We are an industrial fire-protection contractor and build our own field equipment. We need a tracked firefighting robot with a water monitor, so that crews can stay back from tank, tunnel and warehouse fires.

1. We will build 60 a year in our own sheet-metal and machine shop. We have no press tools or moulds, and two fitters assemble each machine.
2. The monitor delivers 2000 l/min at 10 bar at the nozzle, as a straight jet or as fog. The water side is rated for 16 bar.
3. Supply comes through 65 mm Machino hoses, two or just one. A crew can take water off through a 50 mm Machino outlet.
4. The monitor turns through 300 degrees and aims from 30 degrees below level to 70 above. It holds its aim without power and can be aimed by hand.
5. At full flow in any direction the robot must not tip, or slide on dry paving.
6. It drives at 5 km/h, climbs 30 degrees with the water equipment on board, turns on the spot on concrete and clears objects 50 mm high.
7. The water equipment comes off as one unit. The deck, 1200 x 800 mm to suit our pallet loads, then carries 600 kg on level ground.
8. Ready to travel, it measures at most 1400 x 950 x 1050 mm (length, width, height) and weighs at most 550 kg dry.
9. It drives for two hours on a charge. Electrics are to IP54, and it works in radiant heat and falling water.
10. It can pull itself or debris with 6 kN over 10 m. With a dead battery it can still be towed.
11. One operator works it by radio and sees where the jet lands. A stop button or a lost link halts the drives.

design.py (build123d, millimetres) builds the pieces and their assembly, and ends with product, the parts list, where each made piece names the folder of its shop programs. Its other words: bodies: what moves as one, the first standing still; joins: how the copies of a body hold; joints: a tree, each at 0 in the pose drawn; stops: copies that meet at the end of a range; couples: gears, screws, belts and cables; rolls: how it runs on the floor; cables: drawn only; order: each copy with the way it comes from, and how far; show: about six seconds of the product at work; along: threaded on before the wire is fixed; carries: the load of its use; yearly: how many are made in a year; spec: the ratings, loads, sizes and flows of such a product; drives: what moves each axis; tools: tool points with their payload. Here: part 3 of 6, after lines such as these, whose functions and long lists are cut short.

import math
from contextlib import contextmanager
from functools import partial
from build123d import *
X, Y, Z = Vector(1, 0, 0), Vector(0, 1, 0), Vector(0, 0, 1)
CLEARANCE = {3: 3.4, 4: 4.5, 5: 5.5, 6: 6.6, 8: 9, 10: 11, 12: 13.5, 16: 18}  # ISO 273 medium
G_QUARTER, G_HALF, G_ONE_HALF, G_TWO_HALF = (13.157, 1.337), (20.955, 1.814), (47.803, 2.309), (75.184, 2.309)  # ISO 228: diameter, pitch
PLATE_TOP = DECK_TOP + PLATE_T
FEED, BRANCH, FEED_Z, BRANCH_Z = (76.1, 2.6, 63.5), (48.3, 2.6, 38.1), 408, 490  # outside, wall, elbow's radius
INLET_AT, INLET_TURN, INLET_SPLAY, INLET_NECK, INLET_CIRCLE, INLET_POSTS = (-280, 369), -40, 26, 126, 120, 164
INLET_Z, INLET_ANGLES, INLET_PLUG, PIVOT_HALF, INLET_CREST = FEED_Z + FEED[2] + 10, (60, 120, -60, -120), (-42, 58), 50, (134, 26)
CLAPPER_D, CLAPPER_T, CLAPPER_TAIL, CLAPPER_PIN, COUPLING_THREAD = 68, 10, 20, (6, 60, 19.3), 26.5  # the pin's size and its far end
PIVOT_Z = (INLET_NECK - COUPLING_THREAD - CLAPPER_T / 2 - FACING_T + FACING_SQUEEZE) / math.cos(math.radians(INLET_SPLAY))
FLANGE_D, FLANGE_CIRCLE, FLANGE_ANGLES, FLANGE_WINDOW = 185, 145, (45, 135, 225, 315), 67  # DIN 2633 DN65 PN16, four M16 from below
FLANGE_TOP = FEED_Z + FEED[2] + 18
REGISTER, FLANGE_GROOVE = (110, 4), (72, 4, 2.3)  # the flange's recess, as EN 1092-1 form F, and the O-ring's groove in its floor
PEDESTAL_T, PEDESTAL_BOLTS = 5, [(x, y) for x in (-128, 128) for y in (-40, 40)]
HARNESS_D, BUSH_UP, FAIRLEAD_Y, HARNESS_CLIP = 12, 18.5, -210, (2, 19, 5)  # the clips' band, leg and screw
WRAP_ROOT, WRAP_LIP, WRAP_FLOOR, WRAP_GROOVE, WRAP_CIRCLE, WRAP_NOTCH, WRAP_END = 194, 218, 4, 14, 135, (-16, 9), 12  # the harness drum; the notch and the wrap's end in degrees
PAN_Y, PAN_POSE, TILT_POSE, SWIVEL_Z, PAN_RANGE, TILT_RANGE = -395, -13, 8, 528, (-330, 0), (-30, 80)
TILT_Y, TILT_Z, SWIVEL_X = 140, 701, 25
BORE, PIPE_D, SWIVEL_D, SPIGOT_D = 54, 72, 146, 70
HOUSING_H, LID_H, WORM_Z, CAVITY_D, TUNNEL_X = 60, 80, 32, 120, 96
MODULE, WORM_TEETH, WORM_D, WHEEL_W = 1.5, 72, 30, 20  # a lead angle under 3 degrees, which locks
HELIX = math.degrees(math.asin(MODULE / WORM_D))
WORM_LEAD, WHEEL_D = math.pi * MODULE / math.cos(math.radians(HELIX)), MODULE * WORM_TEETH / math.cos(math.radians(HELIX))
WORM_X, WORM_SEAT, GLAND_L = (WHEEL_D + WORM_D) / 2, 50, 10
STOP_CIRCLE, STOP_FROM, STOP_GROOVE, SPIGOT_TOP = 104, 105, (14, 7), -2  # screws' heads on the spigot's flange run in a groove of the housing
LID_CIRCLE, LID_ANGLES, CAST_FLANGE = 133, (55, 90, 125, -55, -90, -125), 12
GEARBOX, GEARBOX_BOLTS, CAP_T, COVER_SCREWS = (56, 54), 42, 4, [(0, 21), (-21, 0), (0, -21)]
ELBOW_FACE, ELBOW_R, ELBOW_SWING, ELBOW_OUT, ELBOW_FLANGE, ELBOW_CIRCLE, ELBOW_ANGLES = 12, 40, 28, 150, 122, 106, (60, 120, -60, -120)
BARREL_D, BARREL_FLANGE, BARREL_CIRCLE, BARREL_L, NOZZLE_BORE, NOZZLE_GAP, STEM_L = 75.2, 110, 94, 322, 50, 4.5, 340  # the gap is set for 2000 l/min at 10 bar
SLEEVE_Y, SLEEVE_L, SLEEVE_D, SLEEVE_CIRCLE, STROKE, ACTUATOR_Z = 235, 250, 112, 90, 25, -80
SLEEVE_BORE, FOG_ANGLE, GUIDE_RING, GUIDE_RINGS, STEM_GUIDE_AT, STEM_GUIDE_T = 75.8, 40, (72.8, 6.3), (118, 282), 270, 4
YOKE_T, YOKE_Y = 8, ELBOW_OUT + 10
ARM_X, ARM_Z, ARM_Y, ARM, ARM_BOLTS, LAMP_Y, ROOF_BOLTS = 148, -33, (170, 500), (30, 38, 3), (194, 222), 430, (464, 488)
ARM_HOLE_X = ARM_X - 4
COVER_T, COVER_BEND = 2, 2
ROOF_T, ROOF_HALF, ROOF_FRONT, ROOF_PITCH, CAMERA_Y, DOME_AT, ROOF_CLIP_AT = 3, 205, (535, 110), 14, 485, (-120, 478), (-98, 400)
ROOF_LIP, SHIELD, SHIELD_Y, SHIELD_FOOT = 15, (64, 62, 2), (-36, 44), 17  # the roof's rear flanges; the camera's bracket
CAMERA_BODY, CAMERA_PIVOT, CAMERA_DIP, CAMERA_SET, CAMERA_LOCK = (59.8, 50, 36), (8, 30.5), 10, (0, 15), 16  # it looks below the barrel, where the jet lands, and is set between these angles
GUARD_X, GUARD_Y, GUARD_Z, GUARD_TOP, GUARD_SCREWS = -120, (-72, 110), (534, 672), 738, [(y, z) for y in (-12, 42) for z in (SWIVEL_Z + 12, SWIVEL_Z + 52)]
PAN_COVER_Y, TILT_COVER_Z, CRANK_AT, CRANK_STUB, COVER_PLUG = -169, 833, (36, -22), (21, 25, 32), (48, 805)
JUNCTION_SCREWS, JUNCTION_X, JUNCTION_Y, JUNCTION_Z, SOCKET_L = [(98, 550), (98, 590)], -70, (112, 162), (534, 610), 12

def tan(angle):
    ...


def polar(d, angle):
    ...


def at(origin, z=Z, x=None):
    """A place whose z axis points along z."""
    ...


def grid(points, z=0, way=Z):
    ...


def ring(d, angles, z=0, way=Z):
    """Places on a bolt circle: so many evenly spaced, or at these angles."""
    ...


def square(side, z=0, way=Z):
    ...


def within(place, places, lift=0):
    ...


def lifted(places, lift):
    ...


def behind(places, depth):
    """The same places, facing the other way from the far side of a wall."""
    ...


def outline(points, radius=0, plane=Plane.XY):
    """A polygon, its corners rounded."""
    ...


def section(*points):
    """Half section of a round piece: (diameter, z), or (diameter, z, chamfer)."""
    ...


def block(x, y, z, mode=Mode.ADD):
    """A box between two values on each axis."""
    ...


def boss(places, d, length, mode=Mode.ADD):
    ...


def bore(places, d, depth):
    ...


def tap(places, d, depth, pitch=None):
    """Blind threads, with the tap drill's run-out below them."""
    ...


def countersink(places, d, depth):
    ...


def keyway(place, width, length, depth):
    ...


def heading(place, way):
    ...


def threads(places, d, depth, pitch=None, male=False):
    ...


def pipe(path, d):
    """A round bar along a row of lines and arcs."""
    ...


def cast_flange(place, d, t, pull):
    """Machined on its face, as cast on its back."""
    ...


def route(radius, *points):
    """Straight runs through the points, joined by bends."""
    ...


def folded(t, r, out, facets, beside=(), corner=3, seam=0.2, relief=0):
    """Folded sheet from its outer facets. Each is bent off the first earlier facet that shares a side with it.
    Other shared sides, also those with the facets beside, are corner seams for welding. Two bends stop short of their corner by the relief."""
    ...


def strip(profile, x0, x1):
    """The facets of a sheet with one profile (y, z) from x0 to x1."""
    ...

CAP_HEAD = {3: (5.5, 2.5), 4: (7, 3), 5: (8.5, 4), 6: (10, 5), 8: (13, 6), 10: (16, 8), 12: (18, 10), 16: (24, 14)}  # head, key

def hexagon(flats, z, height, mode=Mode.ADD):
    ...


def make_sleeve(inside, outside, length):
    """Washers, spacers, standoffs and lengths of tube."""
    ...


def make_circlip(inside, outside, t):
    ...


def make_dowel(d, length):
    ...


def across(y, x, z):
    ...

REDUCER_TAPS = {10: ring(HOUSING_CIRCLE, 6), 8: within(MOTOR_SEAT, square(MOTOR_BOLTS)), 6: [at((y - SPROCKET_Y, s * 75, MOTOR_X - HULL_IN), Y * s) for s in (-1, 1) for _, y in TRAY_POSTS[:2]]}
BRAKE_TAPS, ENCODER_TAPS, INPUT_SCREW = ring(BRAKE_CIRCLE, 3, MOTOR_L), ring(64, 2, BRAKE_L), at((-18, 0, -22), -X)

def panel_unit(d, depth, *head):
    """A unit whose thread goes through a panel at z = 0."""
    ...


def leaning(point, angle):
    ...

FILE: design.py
def feed_flange_section():
    recess, deep = REGISTER
    return section((BORE, -deep), (recess, -deep), (recess, 0, 1), (FLANGE_D, 0, 1), (FLANGE_D, -18, 1), (FEED[0] - 2 * FEED[1], -18), (BORE, -deep - 3))


def make_feed_flange():
    """Its recess centres the monitor, which is lowered onto an O-ring that lies in a groove."""
    deep, (d, wide, sunk), profile = REGISTER[1], FLANGE_GROOVE, feed_flange_section()
    with BuildPart() as part:
        revolve(profile, Axis.Z)
        revolve(section((d - wide, -deep - sunk), (d + wide, -deep - sunk), (d + wide, -deep), (d - wide, -deep)), Axis.Z, mode=Mode.SUBTRACT)
        bore(ring(FLANGE_CIRCLE, FLANGE_ANGLES), CLEARANCE[16], 18)
    return part.part


def make_pedestal():
    top, foot, w = FLANGE_TOP - 18 - PLATE_TOP, PEDESTAL_T, 84
    profile = [(-100, top), (100, top), (100, foot), (150, foot)], [(-100, top), (-100, foot), (-150, foot)]
    with BuildPart() as part:
        add(folded(PEDESTAL_T, 7, Z, [[(x, y, z) for y, x, z in facet] for half in profile for facet in strip(half, -w, w)], corner=5))
        extrude(outline([(x * FLANGE_WINDOW, y) for x, y in ((-1, -FLANGE_WINDOW), (1, -FLANGE_WINDOW), (1, 2 * w), (-1, 2 * w))], 12, Plane.XY.offset(top)), -PEDESTAL_T, mode=Mode.SUBTRACT)
        bore(grid(PEDESTAL_BOLTS, foot), CLEARANCE[10], foot)
    return part.part


FOOT_LOW = FEED_Z + 40 - INLET_Z
FOOT_TAPS = ring(INLET_POSTS, (90, 180, 270), FOOT_LOW, -Z)


def make_inlet_foot():
    inside = FEED[0] - 2 * FEED[1]
    with BuildPart() as part:
        revolve(section((inside, -2.4), (81, -2.4), (81, 0), (150, 0, 1), (150, -10), (186, -20), (186, FOOT_LOW, 1), (140, FOOT_LOW), (140, -10), (inside, -10)), Axis.Z)
        bore(ring(INLET_CIRCLE, INLET_ANGLES), CLEARANCE[8], 10)
        tap(FOOT_TAPS, 6, 10)
    return part.part


def make_guard_ring():
    high = INLET_Z + FOOT_LOW - PLATE_TOP
    with BuildPart() as part:
        revolve(section((178, 0), (210, 0, 4), (210, high, 9), (178, high)), Axis.Z)
        block((0, 110), (-42, 42), (0, high), Mode.SUBTRACT)
    return part.part


INLET_FLANGE, NECK_D, NECK_THREAD, NECK_RECESS = (140, 18), 104, 34, (86, 2.4)  # the thread runs out in the cored room
NECKS = [Rot(0, s * INLET_SPLAY, 0) * Pos(0, 0, INLET_NECK) for s in (-1, 1)]
INLET_TAPS = ring(INLET_CIRCLE, [a - INLET_TURN for a in INLET_ANGLES], 0, -Z)
PIVOT_BORE = CLAPPER_PIN[0] + 1, PIVOT_HALF + CLAPPER_PIN[2] + 0.3  # the pin floats in it, between its floor and a plug, so that the clapper finds its seat
PLUG_SEAT, PIVOT_SEAT = at((INLET_PLUG[0], -64, INLET_PLUG[1]), -Y), at((0, -PIVOT_HALF, PIVOT_Z), -Y)


def branches(low, start, belly, end, past=0):
    """Two bellied tubes that meet in a Y, cut off below low."""
    with BuildPart() as one:
        with BuildSketch(Plane.XZ):
            with BuildLine():
                Polyline((start, -20), (0, -20), (0, INLET_NECK + past), (end, INLET_NECK + past), (end, INLET_NECK - 18))
                ThreePointArc((start, -20), (belly, 50), (end, INLET_NECK - 18))
            make_face()
        revolve(axis=Axis.Z)
    with BuildPart() as part:
        with Locations(Rot(0, INLET_SPLAY, 0)):
            add(one.part)
        split(bisect_by=Plane.XY.offset(low), keep=Keep.TOP)
        split(bisect_by=Plane.YZ, keep=Keep.TOP)
        mirror(about=Plane.YZ)
    return part.part


def inlet_body():
    with BuildPart() as part:
        add(branches(12, 46, 59, NECK_D / 2))
        with Locations(*[at((0, 0, PIVOT_Z), Y * s) for s in (-1, 1)]):  # the clapper's pivot boss
            Cone(19, 15, PIVOT_HALF, align=(Align.CENTER, Align.CENTER, Align.MIN))
        with Locations(PLUG_SEAT * Pos(0, 0, -20)):
            Cone(14, 11, 20, align=(Align.CENTER, Align.CENTER, Align.MIN))
        top, half = INLET_CREST
        extrude(outline([(-12, PIVOT_Z + 8), (12, PIVOT_Z + 8), (4, top), (-4, top)], plane=Plane.XZ), half, both=True, taper=3)  # the crest between the necks
    return part.part


def inlet_room(past=0):
    with BuildPart() as part:
        add(branches(22, 36, 48, 33, past))
        boss([Pos(0, 0, -past)], FEED[0] - 2 * FEED[1], 30 + past)
        ridge, eave = PIVOT_Z + 7, PIVOT_Z + 7 - 26 * tan(INLET_SPLAY)  # the slot in which the clapper's tail swings
        extrude(outline([(0, ridge), (26, eave), (26, 70), (-26, 70), (-26, eave)], plane=Plane.XZ), CLAPPER_TAIL / 2 + 1.5, both=True)
        boss([at((0, -CLAPPER_TAIL / 2 - 1.5, PIVOT_Z), Y)], 17, CLAPPER_TAIL + 3)
    return part.part


def make_y_inlet():
    flange = cast_flange(Location(), *INLET_FLANGE, Y)
    with BuildPart() as part:
        add([inlet_body(), flange])
        add(inlet_room(1), mode=Mode.SUBTRACT)
        bore(NECKS, G_TWO_HALF[0], NECK_THREAD)  # G2 1/2
        bore(NECKS, *NECK_RECESS)
        bore([PLUG_SEAT], 10, 24)  # M10 x 1, the drain
        tap(INLET_TAPS, 8, 12)
        bore([PIVOT_SEAT], *PIVOT_BORE)
        tap([PIVOT_SEAT], 10, 11, 1)  # M10 x 1, the plug behind the pin
    return part.part


CLAPPER_REACH = PIVOT_Z * math.sin(math.radians(INLET_SPLAY))
CLAPPER_FACES = [at((s * CLAPPER_T / 2, 0, -CLAPPER_REACH), X * s) for s in (-1, 1)]


def make_clapper():
    """One hose alone swings it onto the end of the other coupling"""
    with BuildPart() as part:
        with BuildSketch(Plane.YZ):
            with Locations((0, -CLAPPER_REACH)):
                Circle(CLAPPER_D / 2)
            with Locations((0, CLAPPER_T / 2)):
                Rectangle(CLAPPER_TAIL, CLAPPER_REACH, align=(Align.CENTER, Align.MAX))
        extrude(amount=CLAPPER_T / 2, both=True)
        bore([across(CLAPPER_TAIL / 2, 0, 0)], CLAPPER_PIN[0] - 0.02, CLAPPER_TAIL)
        bore(CLAPPER_FACES[1:], CLEARANCE[6], CLAPPER_T)
    return part.part


def make_hose_coupling():
    """Machino 65, female, with its seal."""
    with BuildPart() as part:
        revolve(section((62, -COUPLING_THREAD), (G_TWO_HALF[0], -COUPLING_THREAD, 1.5), (G_TWO_HALF[0], 0), (102, 0), (102, 5), (92, 6), (92, 44), (108, 46, 1), (108, 62, 5), (78, 62, 2), (78, 24), (62, 24)), Axis.Z)
    return part.part


def make_drain_plug():
    with BuildPart() as part:
        revolve(section((0, -9), (10, -9), (10, 0), (15, 0), (15, 3, 0.5), (0, 3)), Axis.Z)
        hexagon(5, -2, 5, Mode.SUBTRACT)
    return part.part


# ---------------------------------------------------------------- Swivel, the same for pan and tilt: z is its axis, 0 the housing's underside

WORM_ENDS = {s: at((-WORM_X, s * SWIVEL_D / 2, WORM_Z), Y * s, X) for s in (-1, 1)}
WHEEL_Z, SPIGOT_KEY, SPIGOT_KEYWAY = (WORM_Z - 11, WORM_Z + 11), at((SPIGOT_D / 2, 0, WORM_Z), X, Z), (8, WHEEL_W, 4)
GUARD_TAPS = [at((-TUNNEL_X, y, z - SWIVEL_Z), -X) for y, z in GUARD_SCREWS]
PAN_FOOT, TILT_FOOT = FLANGE_TOP - SWIVEL_Z, ELBOW_FACE - SWIVEL_X
STOP_TO = STOP_FROM + PAN_RANGE[1] - PAN_RANGE[0]
STOP_PINS = {"pan": ring(STOP_CIRCLE, [STOP_FROM + PAN_RANGE[1]], SPIGOT_TOP), "tilt": ring(STOP_CIRCLE, [STOP_FROM - TILT_RANGE[0], STOP_TO - TILT_RANGE[1]], SPIGOT_TOP)}
FLANGE_TAPS = ring(FLANGE_CIRCLE, FLANGE_ANGLES, PAN_FOOT, -Z)
CLIP_TAPS, WEEP_HOLE = [at((SWIVEL_D / 2, 0, z), X) for z in (34, 48)], Rot(0, 0, -72) * at((SWIVEL_D / 2, 0, 66.8), X)
WEEP_D, WEEP_L = 4, (SWIVEL_D - SPIGOT_D) / 2 + 1
SWIVEL_RINGS = {"dirt": (71, 3), "grease": (65.4, 59.5), "water": (60, 71)}  # the O-rings' grooves: diameter, and where they begin
LID_RING, GROOVE_W = (115.2, 53), 4.15  # for a cord of 3
RACE_D, RACE_W, RACE_RELIEF, RACE_SHOULDER, SHIM_T = 86, 8, 81, 75.5, 1  # crossed roller bearings with one-piece rings, which need a shoulder on one side only
RACE_Z = WHEEL_Z[0] - RACE_W, WHEEL_Z[1] + RACE_W
SHIMS = {"Inner ring shim": (SPIGOT_D + 0.2, RACE_SHOULDER, SHIM_T), "Outer ring shim": (RACE_RELIEF, RACE_D - 0.2, SHIM_T)}  # peeled to take up the play, under the circlip and under the lid


def groove(d, floor, low):
    return [(d, low), (floor, low), (floor, low + GROOVE_W), (d, low + GROOVE_W)]


def spigot(*foot):
    """foot: the flange's half section, from the bore outward and up."""
    clip, seat, land = RACE_Z[1] + SHIM_T - 0.15, SPIGOT_D - 0.01, 64.5
    with BuildPart() as part:
        revolve(section(*foot, (RACE_SHOULDER, SPIGOT_TOP), *groove(RACE_SHOULDER, *SWIVEL_RINGS["dirt"]), (RACE_SHOULDER, RACE_Z[0]), (seat, RACE_Z[0]),
                        (seat, clip), (67, clip), (67, clip + 2.65), (seat, clip + 2.65), *groove(seat, *SWIVEL_RINGS["grease"]), (seat, 65.5, 0.6), (land, 65.5),
                        *groove(land, *SWIVEL_RINGS["water"]), (land, LID_H - 2, 1), (BORE, LID_H - 2)), Axis.Z)
        keyway(SPIGOT_KEY, *SPIGOT_KEYWAY)
    return part.part


PAN_FLANGE_TOP, PAN_HUB = -WRAP_FLOOR - 2, 120


def make_pan_spigot():
    """Its pilot enters the feed flange's recess. The harness drum turns round its flange."""
    pilot, low = REGISTER[0] - 0.2, PAN_FOOT - REGISTER[1] + 0.1
    with BuildPart() as part:
        add(spigot((BORE, low), (pilot, low, 1), (pilot, PAN_FOOT), (FLANGE_D, PAN_FOOT, 1), (FLANGE_D, PAN_FLANGE_TOP, 1), (PAN_HUB, PAN_FLANGE_TOP), (PAN_HUB, SPIGOT_TOP, 0.5)))
        bore(FLANGE_TAPS, 16, PAN_FLANGE_TOP - PAN_FOOT)  # M16
        tap(STOP_PINS["pan"], 8, 14)
    return part.part


WRAP_SCREWS = ring(WRAP_CIRCLE, (45, 135, 225, 315), -WRAP_FLOOR, -Z)


def wrap_notch():
    arcs = [Edge.make_three_point_arc(*[polar(d, a) for a in (WRAP_NOTCH[0], sum(WRAP_NOTCH) / 2, WRAP_NOTCH[1])]) for d in (WRAP_ROOT, WRAP_LIP + 24)]
    face = Face(Wire(arcs + [Edge.make_line(arcs[0] @ end, arcs[1] @ end) for end in (0, 1)]))
    return face.fillet_2d(6, face.vertices())


def make_harness_drum():
    """It turns with the housing, so that the harness winds into its groove without sliding. The harness's end rises through the notch."""
    notch, inside, floor = wrap_notch(), FLANGE_D + 2, -WRAP_FLOOR - WRAP_GROOVE
    with BuildPart() as part:
        revolve(section((PAN_HUB + 2, 0), (WRAP_LIP, 0), (WRAP_LIP, -WRAP_FLOOR), (WRAP_ROOT, -WRAP_FLOOR), (WRAP_ROOT, floor), (WRAP_LIP, floor), (WRAP_LIP, floor - 2, 0.5),
                        (inside, floor - 2, 0.5), (inside, -WRAP_FLOOR), (PAN_HUB + 2, -WRAP_FLOOR)), Axis.Z)
        extrude(notch, WRAP_FLOOR, -Z, mode=Mode.SUBTRACT)
        countersink(WRAP_SCREWS, 4, WRAP_FLOOR)
    return part.part


def make_tilt_spigot():
    with BuildPart() as part:
        add(spigot((BORE, TILT_FOOT + 2.4), (66, TILT_FOOT + 2.4), (66, TILT_FOOT), (ELBOW_FLANGE, TILT_FOOT, 1), (ELBOW_FLANGE, SPIGOT_TOP, 1)))
        bore(ring(ELBOW_CIRCLE, ELBOW_ANGLES, SPIGOT_TOP), 6, SPIGOT_TOP - TILT_FOOT)  # M6
        bore(STOP_PINS["tilt"], 8, SPIGOT_TOP - TILT_FOOT)  # M8
    return part.part


HOUSING_BORES = [(CAVITY_D, WHEEL_Z[0]), (RACE_D, RACE_Z[0]), (RACE_RELIEF, RACE_Z[0] - 1), (75.8, 0)]  # wheel, bearing, its relief, seal
WORM_TUNNEL, WORM_SHIM = 35, (25, 34.9, 0.3)  # bearings 6202; the shim is chosen for the worm's end play
LEAD_IN = 30
HOUSING_MOUTHS = [(Pos(0, 0, HOUSING_H), CAVITY_D, 1), (Pos(0, 0, WHEEL_Z[0]), RACE_D, 0.5), (at((0, 0, 0), -Z), 75.8, 1.1), *[(end, WORM_TUNNEL, 0.7) for end in WORM_ENDS.values()]]  # place, bore, chamfer

def stop_groove():
    play = math.degrees((STOP_GROOVE[0] - CAP_HEAD[8][0] - 0.05) / STOP_CIRCLE)
    ends = [polar(STOP_CIRCLE, a) for a in (STOP_FROM + play, (STOP_FROM + STOP_TO) / 2, STOP_TO - play)]
    return SlotArc(Edge.make_three_point_arc(*ends), STOP_GROOVE[0], mode=Mode.PRIVATE).face()


def housing_plan():
    with BuildSketch() as plan:
        Circle(SWIVEL_D / 2)
        Rectangle(TUNNEL_X, SWIVEL_D, align=(Align.MAX, Align.CENTER))
        fillet(vertices().group_by(Axis.X)[0], 2)
    return plan.sketch


def make_swivel_housing():
    plan, stops = housing_plan(), stop_groove()
    with BuildPart() as part:
        extrude(plan, HOUSING_H)
        for d, floor in HOUSING_BORES:
            bore([Pos(0, 0, HOUSING_H)], d, HOUSING_H - floor)
        bore([WORM_ENDS[1]], WORM_TUNNEL, SWIVEL_D)
        for place, d, wide in HOUSING_MOUTHS:
            with Locations(place):
                Cone(d / 2, d / 2 + wide, wide / tan(LEAD_IN), align=(Align.CENTER, Align.CENTER, Align.MAX), mode=Mode.SUBTRACT)
        extrude(stops, STOP_GROOVE[1], Z, mode=Mode.SUBTRACT)
        tap(ring(LID_CIRCLE, LID_ANGLES, HOUSING_H), 6, 15)
        tap([p for end in WORM_ENDS.values() for p in within(end, square(GEARBOX_BOLTS))] + GUARD_TAPS, 5, 11)
        tap(CLIP_TAPS, 5, 8)
        tap(lifted(WRAP_SCREWS, -WRAP_FLOOR), 4, 8)
    return part.part


def make_swivel_lid():
    """What passes the water's ring leaves by the weep hole, before it reaches the ring that keeps the grease."""
    low, shoulder, pilot = WHEEL_Z[1], RACE_Z[1] + SHIM_T, CAVITY_D - 0.06
    with BuildPart() as part:
        revolve(section((RACE_D, low, 0.6), (104, low, 1), (104, 50), (pilot, 50, 1), *groove(pilot, *LID_RING), (pilot, HOUSING_H), (SWIVEL_D, HOUSING_H, 0.5), (SWIVEL_D, LID_H, 0.5),
                        (76, LID_H), (76, LID_H - 2.4), (64.8, LID_H - 2.4), (64.8, 71), (66.4, 69), (70.2, 69), (70.2, 59.5), (72, 57), (RACE_RELIEF, 57), (RACE_RELIEF, shoulder), (RACE_D, shoulder)), Axis.Z)
        bore(ring(LID_CIRCLE, LID_ANGLES, LID_H), CLEARANCE[6], LID_H - HOUSING_H)
        bore([WEEP_HOLE], WEEP_D, WEEP_L)
    return part.part


BACKLASH, HOB_D, WHEEL_HUB, WHEEL_SEAT, WHEEL_KEYWAY = 0.12, 44, 77, SPIGOT_D + 0.06, SPIGOT_D / 2 + 3.3  # F8: it slides over a bearing's seat


def make_worm_wheel():
    """Throated: its teeth wrap the worm, and bear on it near the middle of their width."""
    base, outside = WHEEL_D / 2 * math.cos(math.radians(20)), WHEEL_D + 3.5 * MODULE
    involute = lambda r: math.sqrt(r * r / base ** 2 - 1) - math.acos(base / r)
    radii = (WHEEL_D / 2 - 1.25 * MODULE, WHEEL_D / 2, outside / 2 + 0.2)
    halves = [math.degrees(math.pi / 2 / WORM_TEETH + BACKLASH / WHEEL_D - involute(WHEEL_D / 2) + involute(r)) for r in radii]
    up, down = ([Vector(polar(2 * r, s * half)) for r, half in zip(radii, halves)] for s in (-1, 1))
    space = Face(Wire([Edge.make_three_point_arc(*up), Edge.make_line(up[2], down[2]), Edge.make_three_point_arc(*down[::-1]), Edge.make_line(down[0], up[0])]))
    hob = Axis(((WHEEL_D + HOB_D) / 2, 0, 0), Y)
    gap = Solid.revolve(space.rotate(hob, -50), 100, hob).rotate(Axis.X, -HELIX)
    with BuildPart() as part:
        Cylinder(outside / 2, WHEEL_W)
        Torus((WHEEL_D + HOB_D) / 2, HOB_D / 2 - MODULE, mode=Mode.SUBTRACT)
        with PolarLocations(0, WORM_TEETH, 180 / WORM_TEETH):
            add(gap, mode=Mode.SUBTRACT)
        Cylinder(WHEEL_HUB / 2, WHEEL_Z[1] - WHEEL_Z[0])
        Hole(WHEEL_SEAT / 2)
        block((0, WHEEL_KEYWAY), (-4, 4), (-12, 12), Mode.SUBTRACT)
    return part.part


WORM_TIP, WORM_HALF, WORM_NECK, WORM_SQUARE, WORM_JOURNAL, JOURNAL_END = SWIVEL_D / 2 + GEARBOX[1] + 24, 22, 19.5, 18, 15.01, WORM_SEAT + 11 + GLAND_L
WORM_SEAL, WORM_END, CRANK_SQUARE = (15, 26, 7), 11.98, 8
WORM_KEY, WORM_KEYWAY = at((6, 0, SWIVEL_D / 2 + GEARBOX[1] / 2), X, Z), (4, 25, 2.5)


def worm_blank():
    """z points to the motor."""
    tip, neck, seat = WORM_D + 2 * MODULE, WORM_NECK, WORM_JOURNAL
    return section((0, -91), (8, -91, 0.5), (8, -JOURNAL_END), (seat, -JOURNAL_END, 0.5), (seat, -WORM_SEAT), (neck, -WORM_SEAT), (neck, -WORM_HALF), (tip, -WORM_HALF), (tip, WORM_HALF), (neck, WORM_HALF),
                   (neck, WORM_SEAT), (seat, WORM_SEAT), (seat, JOURNAL_END, 0.5), (WORM_END, JOURNAL_END), (WORM_END, WORM_TIP, 0.5), (0, WORM_TIP))


def make_worm():
    root, tip = WORM_D / 2 - 1.25 * MODULE, WORM_D / 2 + 1.2 * MODULE
    half = lambda r: WORM_LEAD / 4 + (r - WORM_D / 2) * tan(20)
    gap = Face(Wire.make_polygon([(r, 0, s * half(r)) for r, s in ((root, -1), (tip, -1), (tip, 1), (root, 1))]))
    turn = Solid.sweep(gap, Wire([Edge.make_helix(WORM_LEAD, WORM_LEAD, WORM_D / 2)]), is_frenet=True)
    with BuildPart() as part:
        revolve(worm_blank().rotate(Axis.Z, 100), Axis.Z)  # the seam lies off the thread's start
        for k in range(-5, 5):
            add(Pos(0, 0, k * WORM_LEAD) * turn, mode=Mode.SUBTRACT)
        keyway(WORM_KEY, *WORM_KEYWAY)
        with PolarLocations(CRANK_SQUARE / 2, 4):  # the square for the hand crank
            block((0, 3), (-7, 7), (WORM_TIP - WORM_SQUARE, WORM_TIP), Mode.SUBTRACT)
    return part.part


def make_worm_gland():
    """It bears on the bearing's outer ring, and carries the lip seal and the O-ring that close the gear case."""
    d, seal = WORM_TUNNEL - 0.05, WORM_SEAL[1]
    with BuildPart() as part:
        revolve(section((CAP_RELIEF, 0), (d, 0, 0.5), (d, 3.5), (31.8, 3.5), (31.8, 6.15), (d, 6.15), (d, GLAND_L, 0.3), (seal, GLAND_L, 0.5), (seal, 2.5), (18, 2.5), (18, 1), (CAP_RELIEF, 1)), Axis.Z)
    return part.part


COVER_TAPS = grid(COVER_SCREWS, GEARBOX[1])


def make_gear_motor():
    w, high = GEARBOX
    with BuildPart() as part:
        with BuildSketch():
            RectangleRounded(w, w - 2, 4)
        extrude(amount=high)
        boss([Pos(0, 0, -2)], 34.95, 2)
        boss([at((w / 2 - 2, 18, high / 2), X)], 52, 108)
        bore([Pos(0, 0, high)], 22.2, high)
        bore([Location()], 29, 2)
        bore([Pos(0, 0, 40)], 34, 26)
        bore(square(GEARBOX_BOLTS, high), CLEARANCE[5], high)
        bore(square(GEARBOX_BOLTS, high), 9.5, 13)
        tap(COVER_TAPS, 4, 9)
    return part.part


def make_gear_motor_output():
    with BuildPart() as part:
        revolve(section((12, 1), (22, 1), (22, 14.3), (33, 14.3), (33, 39.7), (22, 39.7), (22, GEARBOX[1]), (12, GEARBOX[1])), Axis.Z)
        block((0, 7.8), (-2, 2), (0, GEARBOX[1]), Mode.SUBTRACT)
    return part.part


CAP_CIRCLE, CAP_SPIGOT, CAP_RELIEF, ENCODER_CIRCLE = GEARBOX_BOLTS * math.sqrt(2), (34.95, 2 - WORM_SHIM[2]), 29, 41


def cap_plan(waist=19, ear=6):
    lean = math.degrees(math.acos((waist - ear) / (CAP_CIRCLE / 2)))
    flank = [Vector(polar(2 * ear, lean)) + X * CAP_CIRCLE / 2, Vector(polar(2 * waist, lean))]
    half = [(p.X, p.Y) for p in flank] + [(-p.X, p.Y) for p in flank[::-1]]
    with BuildSketch() as plan:
        Polygon(*half, *[(-x, -y) for x, y in half], align=None)
        Circle(waist)
        with Locations(*ring(CAP_CIRCLE, 2)):
            Circle(ear)
    return plan.sketch


def make_worm_cap():
    """It takes the worm's thrust from the gland."""
    (d, high), plan = CAP_SPIGOT, cap_plan()
    with BuildPart() as part:
        extrude(plan, CAP_T)
        boss([Pos(0, 0, -high)], d, high)
        bore([Location()], CAP_RELIEF, high)
        bore([Pos(0, 0, CAP_T)], 9, CAP_T)
        bore(ring(CAP_CIRCLE, 2, CAP_T), CLEARANCE[5], CAP_T)
        bore(ring(ENCODER_CIRCLE, 2, CAP_T), 3, CAP_T)  # M3
    return part.part


def make_worm_encoder():
    with BuildPart() as part:
        with BuildSketch():
            SlotCenterToCenter(ENCODER_CIRCLE, 7)
        extrude(amount=2.5)
        revolve(section((0, 0), (30, 0), (30, 22, 2), (0, 22)), Axis.Z)
        bore([Pos(0, 0, 15)], 8.4, 15)
        bore(ring(ENCODER_CIRCLE, 2, 2.5), CLEARANCE[3], 2.5)
    return part.part


# ---------------------------------------------------------------- Turret: z is the pan axis, the gun lies toward +y

RISE, FLANGE_T, SEAT_UP = TILT_Z - SWIVEL_Z - LID_H, CAST_FLANGE + 3, CAST_FLANGE + 4
WATERWAY_ENDS = [Location(), at((SWIVEL_X + LID_H, TILT_Y, RISE), X, Y)]
WATERWAY_SEATS = [within(end, ring(LID_CIRCLE, LID_ANGLES, SEAT_UP)) for end in WATERWAY_ENDS]


def waterway_path(past=0):
    far = SWIVEL_X + LID_H + FLANGE_T + TILT_Y / 2
    return route(TILT_Y / 2, (0, 0, -past), (0, 0, RISE), (far, 0, RISE), (far, TILT_Y, RISE), (SWIVEL_X + LID_H - past, TILT_Y, RISE))


def waterway_rib():
    return pipe(route(TILT_Y / 2, (0, 2 - PIPE_D / 2, 5), (0, 2 - PIPE_D / 2, RISE), (SWIVEL_X + LID_H + FLANGE_T, 2 - PIPE_D / 2, RISE)), 12)


def coves(flanges):
    """The blend from a cast flange's back into its pipe."""
    foot, tip = (PIPE_D / 2 + 6, FLANGE_T - 0.8), (PIPE_D / 2 - 1, FLANGE_T + 7)
    with BuildPart() as part:
        with BuildSketch(Plane.XZ):
            with BuildLine():
                Polyline(foot, (tip[0] - 4, foot[1]), (tip[0] - 4, tip[1]), tip)
                RadiusArc(tip, foot, -10)
            make_face()
        revolve(axis=Axis.Z)
    return [place * part.part for place in flanges]


def make_waterway():
    tilt_flange = cast_flange(WATERWAY_ENDS[1], SWIVEL_D, FLANGE_T, Z)
    with BuildPart() as part:
        add(pipe(waterway_path(), PIPE_D))
        add(waterway_rib())
        boss(WATERWAY_ENDS[:1], SWIVEL_D, FLANGE_T)
        add(tilt_flange)
        add(coves(WATERWAY_ENDS))
        add(pipe(waterway_path(1), BORE), mode=Mode.SUBTRACT)
        seats = WATERWAY_SEATS[0] + WATERWAY_SEATS[1]
        bore(seats, 11, SEAT_UP - CAST_FLANGE)
        bore(seats, CLEARANCE[6], SEAT_UP)
    return part.part


def make_pan_drive_cover():
    x0, kink, x1, y0, y1, top, drop, edge = -104, -40, 80, PAN_COVER_Y, -78, 616, 12, 16
    rows = {x: [(x, y0, z - edge), (x, y0 + edge, z), (x, y1, z)] for x, z in ((x0, top - drop), (kink, top), (x1, top))}
    low = [(x0, y0, GUARD_Z[0]), (kink, y0, GUARD_Z[0]), (-18, y0, 546), (x1, y0, 546)]
    facets = [low + [rows[x][0] for x in (x1, kink, x0)]]
    facets += [[rows[a][k], rows[b][k], rows[b][k + 1], rows[a][k + 1]] for k in (0, 1) for a, b in ((x0, kink), (kink, x1))]
    facets += [[foot, *rows[foot[0]], (foot[0], y1, foot[2])] for foot in (low[0], low[-1])]
    with BuildPart() as part:
        add(folded(COVER_T, COVER_BEND, -Y, facets, seam=0.6))
        face = PAN_MOTOR * Pos(0, 0, -PAN_COVER_Y - SWIVEL_D / 2)
        bore(within(face, grid(COVER_SCREWS)), CLEARANCE[4], COVER_T)
        bore([face], 21, COVER_T)
    return part.part


COVER_PLUG_SEAT = at((-86, *COVER_PLUG), -X)


def make_tilt_drive_cover():
    x0, x1, y0, y1, low, top, edge = COVER_PLUG_SEAT.position.X, 92, 18, 101, GUARD_TOP + 4, TILT_COVER_Z, 14
    profile = [(y1, top), (y0 + edge, top), (y0, top - edge), (y0, low)]
    ends = [[(x, y, z) for y, z in profile + rest] for x, rest in ((x0, [(y1, low)]), (x1, [(40, low), (60, 764), (y1, 764)]))]
    with BuildPart() as part:
        add(folded(COVER_T, COVER_BEND, Z, strip(profile, x0, x1) + ends))
        face = TILT_MOTOR * Pos(0, 0, top - TILT_Z - SWIVEL_D / 2)
        bore(within(face, grid(COVER_SCREWS)), CLEARANCE[4], COVER_T)
        bore([face], 21, COVER_T)
        for k in range(4):  # vents
            keyway(Pos(-58 + 23 * k, 62, top), 7, 15, COVER_T)
        bore([COVER_PLUG_SEAT], CRANK_STUB[0], COVER_T)
    return part.part


def make_crank_stub():
    return make_sleeve(*CRANK_STUB)


def make_hole_plug():
    d, head = CRANK_STUB[:2]
    with BuildPart() as part:
        revolve(section((0, 2.5), (head, 2.5, 1), (head, 0), (d, 0), (d, -2.5), (d + 1, -3), (d - 0.5, -8), (d - 6, -8), (d - 6, 0), (0, 0)), Axis.Z)
    return part.part


HOLDER, HOLDER_FOOT, HOLDER_HOLES = (20, 56, 40), (20, 5), grid([(-12, -21), (-12, 21)])


def make_side_guard():
    (y0, y1), (z0, z1), eave = GUARD_Y, GUARD_Z, GUARD_X + 60
    facets = [[(GUARD_X, y0, z0), (GUARD_X, y1, z0), (GUARD_X, y1, z1), (GUARD_X, y0, z1)],
              [(GUARD_X, y0, z1), (GUARD_X, y1, z1), (eave, y1 - 14, GUARD_TOP), (eave, y0, GUARD_TOP)],
              [(eave, y0, GUARD_TOP), (eave, y1 - 14, GUARD_TOP), (eave + 24, y1 - 14, GUARD_TOP), (eave + 24, 16, GUARD_TOP), (48, 16, GUARD_TOP), (48, y0, GUARD_TOP)]]
    with BuildPart() as part:
        add(folded(COVER_T, COVER_BEND, -X, facets))
        bore([at((GUARD_X, y, z), -X) for y, z in GUARD_SCREWS], CLEARANCE[5], COVER_T)
        bore([at((GUARD_X, y, z), -X) for y, z in JUNCTION_SCREWS], CLEARANCE[4], COVER_T)
        bore(within(Pos(*CRANK_AT, GUARD_TOP), HOLDER_HOLES), CLEARANCE[5], COVER_T)
        for z in (616, 654):  # slots for cable ties
            keyway(at((GUARD_X, 22, z), -X), 5, 40, COVER_T)
    return part.part


JUNCTION_TAPS = [at((GUARD_X + COVER_T, y, z), -X) for y, z in JUNCTION_SCREWS]
SOCKETS = dict(zip(("aerial", "lamps", "camera", "actuator"), grid([(x, y) for x in (-106, -82) for y in (125, 149)], JUNCTION_Z[1])))  # 24 apart or more, for fingers
SOCKETS |= {name: at((JUNCTION_X, y, z), X) for name, y, z in (("harness", 126, 548), ("tilt encoder", 150, 568), ("tilt motor", 132, 594))}
SOCKETS |= {name: at((-94, JUNCTION_Y[0], z), -Y) for name, z in (("pan motor", 594), ("pan encoder", 562))}


def make_junction_box():
    with BuildPart() as part:
        block((GUARD_X + COVER_T, JUNCTION_X), JUNCTION_Y, JUNCTION_Z)
        fillet(edges().filter_by(Axis.X), 4)
        block((GUARD_X + COVER_T, GUARD_X + 10), (90, 120), (540, 600))
        for name, place in SOCKETS.items():
            boss([place], 22 if name == "harness" else 14, SOCKET_L)
        bore(JUNCTION_TAPS, 4, 8)  # M4
    return part.part


CRANK_UP, CRANK_SOCKET, CRANK_EXTENSION, CRANK_NOSE, CRANK_SCREW_L = 17, 16, 90, 76, 66


def make_crank_holder():
    (t, w, high), (foot, foot_t) = HOLDER, HOLDER_FOOT
    with BuildPart() as part:
        block((-foot, t), (-w / 2, w / 2), (0, foot_t))
        block((0, t), (-w / 2, w / 2), (0, high))
        bore([at((t, 0, CRANK_UP), X)], CRANK_SOCKET + 0.5, t)
        bore([Pos(t / 2, 0, high)], 6, high - CRANK_UP)  # M6
        bore(lifted(HOLDER_HOLES, foot_t), CLEARANCE[5], foot_t)
    return part.part


def square_socket(x):
    half = CRANK_SQUARE / 2 + 0.1
    block((x, x + WORM_SQUARE), (-half, half), (-half, half), Mode.SUBTRACT)


def make_hand_crank():
    """A ratchet, which is worked to and fro above the hood. Off its extension it is short enough for the pan worm wherever the gun points."""
    neck = CRANK_EXTENSION + CRANK_NOSE
    head = neck + 16
    with BuildPart() as part:
        boss([at((CRANK_EXTENSION, 0, 0), X)], 14, CRANK_NOSE)
        boss([at((neck, 0, 0), X)], 28, 16)
        with BuildSketch(Plane.YZ.offset(head - 13)), Locations((0, -56)):
            SlotOverall(128, 18, rotation=90)
        extrude(amount=10)
        boss([at((head - 3, 0, -74), X)], 14, 32)
        square_socket(CRANK_EXTENSION)
    return part.part


def make_crank_extension():
    half = CRANK_SQUARE / 2
    with BuildPart() as part:
        boss([at((0, 0, 0), X)], CRANK_SOCKET, 34)
        boss([at((0, 0, 0), X)], 12, CRANK_EXTENSION)
        block((CRANK_EXTENSION, CRANK_EXTENSION + WORM_SQUARE - 1), (-half, half), (-half, half))
        square_socket(0)
    return part.part


def make_crank_screw():
    """It clamps the crank in its holder, and is turned by its eye."""
    with BuildPart() as part:
        add(make_dowel(6, CRANK_SCREW_L))
        with Locations(at((0, 0, CRANK_SCREW_L + 7), X)):
            Torus(8, 2.5)
    return part.part


# ---------------------------------------------------------------- Gun: x is the tilt axis, y the jet

ELBOW_ENDS = [at((ELBOW_FACE, 0, 0), -X, Y), at((0, ELBOW_OUT, 0), Y, X)]
ELBOW_FLANGES, ELBOW_SEATS = [(ELBOW_ENDS[0], ELBOW_FLANGE), (*behind(ELBOW_ENDS[1:], 0), BARREL_FLANGE)], within(ELBOW_ENDS[0], ring(ELBOW_CIRCLE, ELBOW_ANGLES, SEAT_UP))
BARREL_SCREWS = within(ELBOW_ENDS[1], ring(BARREL_CIRCLE, 6))
ACTUATOR, ACTUATOR_TAPS = at((0, YOKE_Y, ACTUATOR_Z), Y, X), square(32)
LUG_T, LUG_SCREWS = 6, ring(SLEEVE_CIRCLE, (45, 135, 225, 315), 0, -Z)
ROD_TO = SLEEVE_Y - LUG_T - YOKE_Y


def elbow_path(past=0):
    """It swings back, so that the jet lies in line with the pan axis and does not turn it."""
    corner = ELBOW_R * tan(45 + ELBOW_SWING / 2) + 10 - ELBOW_FACE
    return route(ELBOW_R, (ELBOW_FACE + past, 0, 0), (-corner, 0, 0), (0, corner / tan(ELBOW_SWING), 0), (0, ELBOW_OUT + past, 0))


def make_gun_elbow():
    flanges = [cast_flange(place, d, FLANGE_T, Z) for place, d in ELBOW_FLANGES]
    with BuildPart() as part:
        add(pipe(elbow_path(), PIPE_D))
        add(flanges)
        add(coves(place for place, _ in ELBOW_FLANGES))
        add(pipe(elbow_path(1), BORE), mode=Mode.SUBTRACT)
        bore(ELBOW_SEATS, 11, SEAT_UP - CAST_FLANGE)
        bore(ELBOW_SEATS, CLEARANCE[6], SEAT_UP)
        bore(BARREL_SCREWS, 6, SEAT_UP)  # M6
    return part.part


VANES_L, BARREL_TAP = 22, Rot(0, 0, -75) * at((BARREL_FLANGE / 2, 0, (YOKE_Y - ELBOW_OUT) / 2), X, -Y)


def make_barrel():
    (floor, wide), flange = GUIDE_RING, YOKE_Y - ELBOW_OUT
    guides = [p for z in GUIDE_RINGS for p in ((BARREL_D, z), (floor, z), (floor, z + wide), (BARREL_D, z + wide))]
    with BuildPart() as part:
        revolve(section((59, 2.4), (66, 2.4), (66, 0), (BARREL_FLANGE, 0, 0.5), (BARREL_FLANGE, flange, 0.5), (BARREL_D, flange), *guides, *groove(BARREL_D, 71, BARREL_L - 24),
                        (BARREL_D, BARREL_L, 1.5), (66, BARREL_L), (NOZZLE_BORE, BARREL_L - 12), (NOZZLE_BORE, VANES_L), (59, VANES_L)), Axis.Z)
        bore(ring(BARREL_CIRCLE, 6, flange), CLEARANCE[6], flange)
        tap([BARREL_TAP], 4, 9)
    return part.part


def make_guide_ring():
    return make_circlip(GUIDE_RING[0], SLEEVE_BORE - 0.06, GUIDE_RING[1] - 0.2)


def vane_windows():
    with BuildSketch() as windows:
        Circle(BORE / 2 - 1)
        Circle(9.5, mode=Mode.SUBTRACT)
        with PolarLocations(15, 3):
            Rectangle(30, 4, mode=Mode.SUBTRACT)
        fillet(vertices(), 4)
    return windows.sketch


def make_vane_spider():
    windows = vane_windows()
    with BuildPart() as part:
        boss([Location()], 58.9, VANES_L)
        extrude(windows, VANES_L, mode=Mode.SUBTRACT)
        Hole(5)  # M10
    return part.part


def make_baffle():
    """Its cone sends the water out at 45 degrees, so that the sleeve has little to turn."""
    with BuildPart() as part:
        revolve(section((10, -23), (18, -23), (64, 0), (64, 6), (10, 6)), Axis.Z)  # M10
    return part.part


def make_stem_guide():
    """It centres the stem close behind the baffle"""
    with BuildPart() as part:
        with BuildSketch():
            Circle(9.5)
            with PolarLocations(15, 3):
                Rectangle(30, 5)
            Circle(NOZZLE_BORE / 2 - 0.1, mode=Mode.INTERSECT)
        extrude(amount=STEM_GUIDE_T)
        Hole(5)  # M10
    return part.part


def make_stem():
    with BuildPart() as part:
        boss([Pos(0, 0, -STEM_L)], 10, STEM_L)
    return part.part


def make_jet_sleeve():
    """Drawn back, it lets the water spread to a fog that clears the roof; run out, its bore gathers it to a jet."""
    ribs = [(d, z + dz) for z in range(90, 230, 24) for d, dz in ((SLEEVE_D, 0), (SLEEVE_D - 5, 0), (SLEEVE_D - 5, 6), (SLEEVE_D, 6))]
    lip = ELBOW_OUT + BARREL_L - SLEEVE_Y
    with BuildPart() as part:
        revolve(section((SLEEVE_BORE + 2.4, 0), (102, 0, 1), (102, 50), (SLEEVE_D, 58), *ribs, (SLEEVE_D, SLEEVE_L, 2), (SLEEVE_BORE + 2 * (SLEEVE_L - lip) * tan(FOG_ANGLE), SLEEVE_L),
                        (SLEEVE_BORE, lip), (SLEEVE_BORE, 3.5)), Axis.Z)
        tap(LUG_SCREWS, 5, 12)
    return part.part


def make_sleeve_lug():
    with BuildPart() as part:
        with BuildSketch():
            Circle(62)
            with Locations((0, -ACTUATOR_Z / 2)):
                SlotCenterToCenter(-ACTUATOR_Z, 28, rotation=90)
            Circle(40, mode=Mode.SUBTRACT)
        extrude(amount=-LUG_T)
        bore(behind(LUG_SCREWS, 0), CLEARANCE[5], LUG_T)
        bore([Pos(0, -ACTUATOR_Z)], CLEARANCE[8], LUG_T)
    return part.part


def make_actuator():
    with BuildPart() as part:
        with BuildSketch():
            RectangleRounded(44, 44, 5)
        extrude(amount=-12)
        boss([Pos(0, 0, -88)], 36, 88)
        bore([Location()], 12.1, 10)
        bore([Pos(0, 0, -10)], 20.1, STROKE + 14)
        bore(ACTUATOR_TAPS, 4, 12)  # M4
    return part.part


def make_actuator_rod():
    low = -24 - STROKE
    with BuildPart() as part:
        revolve(section((0, low), (20, low), (20, low + 14), (12, low + 14), (12, ROD_TO), (8, ROD_TO), (8, ROD_TO + 16), (0, ROD_TO + 16)), Axis.Z)
    return part.part


EAR_X = ARM_X + ARM[0] / 2 - ARM[2]


def make_yoke():
    low, high, end = ARM_Z - 12.5, ARM_Z + 12.5, ARM_BOLTS[1] + 12
    half = [(26, ACTUATOR_Z - 26), (46, -66), (130, low), (EAR_X, low), (EAR_X, high), (130, high), (62, 10), (39, 10), (39, 0)]
    face = [(x, YOKE_Y, z) for x, z in half] + [(-x, YOKE_Y, z) for x, z in half[::-1]]
    ears = [[(s * EAR_X, y, z) for y, z in ((YOKE_Y, low), (end, low), (end, high), (YOKE_Y, high))] for s in (-1, 1)]
    with BuildPart() as part:
        add(folded(YOKE_T, 2 * YOKE_T, -Y, [face, *ears], corner=0))
        bore([across(YOKE_Y + YOKE_T, 0, 0)], 78, YOKE_T)
        bore(lifted(BARREL_SCREWS[:4], YOKE_Y + YOKE_T - ELBOW_OUT), CLEARANCE[6], YOKE_T)
        bore(within(ACTUATOR, ACTUATOR_TAPS, YOKE_T), CLEARANCE[4], YOKE_T)
        bore([ACTUATOR * Pos(0, 0, YOKE_T)], 15, YOKE_T)
        bore([at((s * EAR_X, y, ARM_Z), X * s) for s in (-1, 1) for y in ARM_BOLTS], 6, YOKE_T)  # M6
    return part.part


def make_lamp_arm():
    w, h = ARM[0] / 2, ARM[1] / 2
    profile = [(w, -h), (w, h), (-w, h)], [(w, -h), (-w, -h)]
    with BuildPart() as part:
        add(folded(ARM[2], 3, X, [[(x, y, z) for y, x, z in facet] for half in profile for facet in strip(half, *ARM_Y)]))
        bore([at((w, y, 0), X) for y in ARM_BOLTS], CLEARANCE[6], ARM[2])
        bore([at((w, y, 0), X) for y in (320, 370)], 9, ARM[2])
        bore([Pos(ARM_HOLE_X - ARM_X, LAMP_Y, h)], CLEARANCE[8], 2 * h)
        bore(grid([(ARM_HOLE_X - ARM_X, y) for y in ROOF_BOLTS], h), CLEARANCE[5], 2 * h)
    return part.part


def make_lamp():
    with BuildPart() as part:
        with BuildSketch(Plane.XZ.offset(-25)):
            with Locations((0, 41)):
                RectangleRounded(104, 66, 8)
        extrude(amount=40)
        with Locations((0, -22, 41)), GridLocations(12, 0, 8, 1):  # cooling ribs
            Box(3, 16, 52)
        block((-12, 12), (-14, 14), (0, 10))
        block((-45, 45), (23, 25), (15, 67), Mode.SUBTRACT)
        tap([at((0, 0, 0), -Z)], 8, 12)
    return part.part


def on_roof(x, y):
    return x, y, ROOF_FRONT[1] + (y - ROOF_FRONT[0]) * tan(ROOF_PITCH)


CAMERA_SEAT, DOME = leaning(on_roof(0, CAMERA_Y), ROOF_PITCH), leaning(on_roof(*DOME_AT), ROOF_PITCH)
ROOF_CLIP, CAMERA_PLUG_L = leaning(on_roof(*ROOF_CLIP_AT), ROOF_PITCH), 70
CLIPS = {"Harness clip": (HARNESS_D, *HARNESS_CLIP), "Aerial clip": (4, 1, 9, 4), "Camera clip": (16, 1, 14, 4)}  # cable, band, leg, screw
CAMERA_CLIP = ELBOW_ENDS[1] * BARREL_TAP * Pos(-CLIPS["Camera clip"][2], 0)
CAMERA_PLUG = CAMERA_CLIP * at((0, 19, 9), -Y)
CAMERA_TAPS, ROOF_LOW = [at((s * CAMERA_BODY[0] / 2, y, 0), X * s) for s in (-1, 1) for y in (0, -CAMERA_LOCK)], ARM_Z - ARM[1] / 2 - ROOF_T
SHIELD_HOLES = grid([(s * (SHIELD[0] / 2 + 10), y) for s in (-1, 1) for y in (SHIELD_Y[0] + 12, SHIELD_Y[1] - 12)])


def camera_at(dip):
    return leaning((0, *CAMERA_PIVOT), -ROOF_PITCH - dip)


CAMERA = CAMERA_SEAT * camera_at(CAMERA_DIP)


def make_lamp_roof():
    w, tab = ROOF_HALF, (ROOF_BOLTS[0] - 14, ROOF_BOLTS[1] + 14)
    corner, waist = Vector(w, 422), Vector(60, 365)
    way, down = (waist - corner).normalized(), heading(CAMERA_SEAT, -Z) * ROOF_LIP
    inward, hem = way.cross(Z) * 8, [corner + way * 14, waist - way * 8]  # a relief at each end of a rear flange
    edge = [corner, hem[0] - way * 3, hem[0] - way * 3 + inward, hem[0] + inward, *hem, hem[1] + inward, hem[1] + way * 3 + inward, hem[1] + way * 3, waist]
    half = [(w, ROOF_FRONT[0]), *[(p.X, p.Y) for p in edge]]
    facets = [[on_roof(x, y) for x, y in half] + [on_roof(-x, y) for x, y in half[::-1]]]
    for fold in ([on_roof(s * p.X, p.Y) for p in hem] for s in (-1, 1)):
        facets.append(fold + [tuple(Vector(p) + down) for p in fold[::-1]])
    for s in (-1, 1):
        foot, neck = ([(s * w, y, z) for y in tab] for z in (ROOF_LOW, ROOF_LOW + 10))
        facets += [[on_roof(s * w, ROOF_FRONT[0]), on_roof(s * w, 422), (s * w, 416, 25), neck[0], *foot, neck[1], (s * w, 570, -22)], foot + [(s * (ARM_HOLE_X - 14), *p[1:]) for p in foot[::-1]]]
    with BuildPart() as part:
        add(folded(ROOF_T, ROOF_T, Z, facets, corner=1.2))
        for window in ([(470, 66), (526, 82), (508, 30)], [(434, 56), (492, 22), (434, 18)], [(520, 18), (535, 62), (554, -14)], [(444, 4), (498, 6), (470, -36)], [(510, 4), (540, -22), (488, -36)]):
            extrude(outline(window, 3, Plane.YZ), w, both=True, mode=Mode.SUBTRACT)
        bore(grid([(s * ARM_HOLE_X, y) for s in (-1, 1) for y in ROOF_BOLTS], ROOF_LOW + ROOF_T), CLEARANCE[5], ROOF_T)
        bore(within(CAMERA_SEAT, SHIELD_HOLES), CLEARANCE[4], ROOF_T)
        bore([DOME], 12.3, ROOF_T)
        bore([ROOF_CLIP * Pos(CLIPS["Aerial clip"][2], 0)], CLEARANCE[4], ROOF_T)
    return part.part


def make_camera_bracket():
    """It shields the camera, which swings on two screws; two more clamp it in the slots."""
    w, high, t = SHIELD
    profile = [(-w / 2, high), (w / 2, high)], *[[(s * w / 2, high), (s * w / 2, t), (s * (w / 2 + SHIELD_FOOT), t)] for s in (-1, 1)]
    arc = Edge.make_three_point_arc(*[tuple((camera_at(dip) * Pos(0, -CAMERA_LOCK, 0)).position)[1:] for dip in (CAMERA_SET[0], CAMERA_DIP, CAMERA_SET[1])])
    with BuildPart() as part:
        add(folded(t, t, Z, [[(x, y, z) for y, x, z in facet] for side in profile for facet in strip(side, *SHIELD_Y)]))
        with BuildSketch(Plane.YZ):
            SlotArc(arc, CLEARANCE[4])
            with Locations(CAMERA_PIVOT):
                Circle(CLEARANCE[4] / 2)
        extrude(amount=w / 2, both=True, mode=Mode.SUBTRACT)
        bore(lifted(SHIELD_HOLES, t), CLEARANCE[4], t)
    return part.part


CAMERA_SOCKET = at((8, -CAMERA_BODY[1] / 2, 0), -Y)


def make_camera():
    with BuildPart() as part:
        Box(*CAMERA_BODY)
        fillet(edges().filter_by(Axis.Y), 5)
        boss([across(CAMERA_BODY[1] / 2, x, 0) for x in (-14, 14)], 22, 4)  # its two lenses
        boss([CAMERA_SOCKET], 14, SOCKET_L)
        tap(CAMERA_TAPS, 4, 8)
    return part.part


def make_camera_plug():
    """The coupling in the camera's lead."""
    end = CAMERA_PLUG_L
    with BuildPart() as part:
        revolve(section((7, 0), (11, 0), (16, 10), (16, 28), (19, 28, 1), (19, 42, 1), (16, 42), (16, end - 10), (11, end), (7, end)), Axis.Z)
    return part.part


def make_dome_aerial():
    with BuildPart() as part:
        add(panel_unit(12, 14, (32, 0), (28, 24), (58, 28), (58, 34), (0, 34)))
        with Locations((0, 0, 34)):
            Cone(26, 14, 13, align=(Align.CENTER, Align.CENTER, Align.MIN))
    return part.part


PAN_MOTOR = Pos(0, 0, SWIVEL_Z) * WORM_ENDS[-1]
TILT_SWIVEL = at((SWIVEL_X, TILT_Y, TILT_Z), X, Y)
TILT_MOTOR = TILT_SWIVEL * WORM_ENDS[1] * Rot(0, 0, 90)


# ---------------------------------------------------------------- What each piece is

S235, S355, C45, STAINLESS, AL, SHEET_AL, CAST_AL = "mild steel S235", "structural steel S355", "steel C45", "stainless steel 304", "aluminium 6061-T6", "aluminium 5052-H32", "aluminium A356"
RED, BLACK, GREY, DARK, CAST_GREY, ORANGE = "#cf2420 paint", "#141416 paint", "#555d66 paint", "#363b41 paint", "#4b4c4e paint", "#f0662c plastic"
PIECES = {}


def made(material, finish, *names, **more):
    for name in names:
        PIECES[name] = {"folder": name.lower().replace(" ", "_"), "material": material, "finish": finish, **more}


def bought(name, sold_as, finish, grams, material="steel", **more):
    PIECES[name] = {"bought": sold_as, "finish": finish, "grams": grams, "material": material, **more}


made(S355, RED, "Hull side", "Hull floor", "Bulkhead", "Winch bed", "Hawse beam", "Battery rail", "Wall rib", "Hull rim", "Nose cheek", "Rope guide")
made(S235, RED, "Cross member")  # soft enough for clinch nuts
made(S235, DARK, "Nose plate")
made(S355, BLACK, "Beam cheek", "Beam web", "Beam boss", "Idler disc", "Sprocket disc", "Support ring", "Sprocket drum")
made("wear steel 450 HB", BLACK, "Toothed ring")
made(S355, BLACK, "Tension lug", "Tension bar", "Tension arm", "Side plate spacer")
made("stainless steel 420", "stainless steel", "Worm")
made(S355, BLACK, "Left side plate", "Right side plate", "Ballast plate", "Yoke")
made(C45, "blackened steel", "Road wheel", "Idler hub", "Bearing housing", "Cone spacer")
made(C45, "zinc steel", "Wheel axle", "Tension collar", "Idler spacer", "Sprocket hub", "Worm cap")
made("alloy steel 42CrMo4", "steel", "Drive shaft")
made("acetal (POM)", "black plastic", "Belt rail")
made("foam", "black rubber", "Lid gasket")
made(SHEET_AL, "aluminium", "Lid", "Electrics tray", "Module plate", "Retractor stand", "Seam strap", "Handle strap")
made(AL, "aluminium", "Nose bar", "Hub cap", "Side rail", "End rail", "Bearer", "Corner block", "Mirrored corner block")
made(AL, "aluminium", "Vane spider", threads=threads([Pos(0, 0, VANES_L)], 10, VANES_L))
made(AL, "aluminium", "Baffle", threads=threads([Pos(0, 0, 6)], 10, 29))
made(SHEET_AL, GREY, "Left hood top", "Right hood top", "Left hood side", "Right hood side", "Left hood tower", "Right hood tower", "Left hood well", "Right hood well", "Door")
made(STAINLESS, "stainless steel", "Rope eye", "Locating pin", "Main pipe", "Inlet pipe", "Branch stub", "Branch pipe", "Feed flange", "Pedestal", "Outlet stay", "Inlet foot", "Lamp arm", "Spray deflector", "Clapper",
     "Lead guard")
made(STAINLESS, "stainless steel", "Stem guide", threads=threads([Pos(0, 0, STEM_GUIDE_T)], 10, STEM_GUIDE_T))
made(STAINLESS, "stainless steel", "Spray nozzle", threads=threads([Pos(0, 0, -4.15)], G_HALF[0], 8.35, G_HALF[1], True))
made(CAST_AL, RED, "Y inlet")
made(CAST_AL, CAST_GREY, "Waterway", "Gun elbow")
made(AL, "dark grey anodised aluminium", "Pan spigot", "Tilt spigot", "Swivel housing", "Swivel lid", "Worm gland", "Barrel")
made(AL, "#1b1c1e anodised aluminium", "Jet sleeve", "Harness drum")
made(SHEET_AL, "#1b1c1e anodised aluminium", "Sleeve lug")
made(SHEET_AL, RED, "Pan drive cover", "Tilt drive cover", "Side guard")

made(AL, RED, "Crank stub", "Crank holder")
made(SHEET_AL, "#59626e paint", "Lamp roof")
made(SHEET_AL, "#2c2e33 paint", "Camera bracket")
made("FR4", "green", "Vehicle board", "Monitor board")

bought("Track", "rubber track 180 x 72 x 36 with steel cords and bars", "black rubber", 21000, "rubber")
REDUCER, DRIVE_MOTOR = "bevel-helical reducer 35.5:1, 500 N m, keyed hollow shaft 35", "brushless motor 48 V 2 kW at 3000 rpm, 4200 rpm at most, 6.4 N m, 14 N m peak, with Hall and winding sensors"
bought("Reducer", REDUCER, "#30465c paint", 10500, "cast iron", threads=[t for d, places in REDUCER_TAPS.items() for t in threads(places, d, 2 * d)])
bought("Reducer output", REDUCER, "steel", 3000)
bought("Reducer input", REDUCER, "steel", 270, threads=threads([INPUT_SCREW], 6, 8.5))
bought("Drive motor", DRIVE_MOTOR, "black paint", 7500, "aluminium", threads=threads(BRAKE_TAPS, 6, 14))
bought("Drive rotor", DRIVE_MOTOR, "steel", 3800)
bought("Brake", "spring-applied brake 16 N m, 24 V 30 W, bore 20", "zinc steel", 2900, threads=threads(ENCODER_TAPS, 4, 10))
bought("Brake disc", PIECES["Brake"]["bought"], "dark grey plastic", 300)
bought("Motor encoder", "incremental kit encoder 1024 lines, 5 V, bore 20", "black plastic", 120, "plastic")
bought("Taper cup", "taper roller bearing 32008, 40 x 68 x 19", "ground steel", 89, "bearing steel 100Cr6")
bought("Taper cone", PIECES["Taper cup"]["bought"], "ground steel", 181, "bearing steel 100Cr6")
bought("Shaft seal", "rotary shaft seal 50 x 68 x 8, type AS, nbr", "black rubber", 20, "rubber NBR")
bought("Worm seal", "rotary shaft seal 15 x 26 x 7, type AS, nbr", "black rubber", 4, "rubber NBR")
bought("Worm wheel", "throated worm wheel, bronze CuSn12, module 1.5, 72 teeth, for a right-hand single-start worm of 30, finish bored 70 with keyway", "bronze", 980, "phosphor bronze")
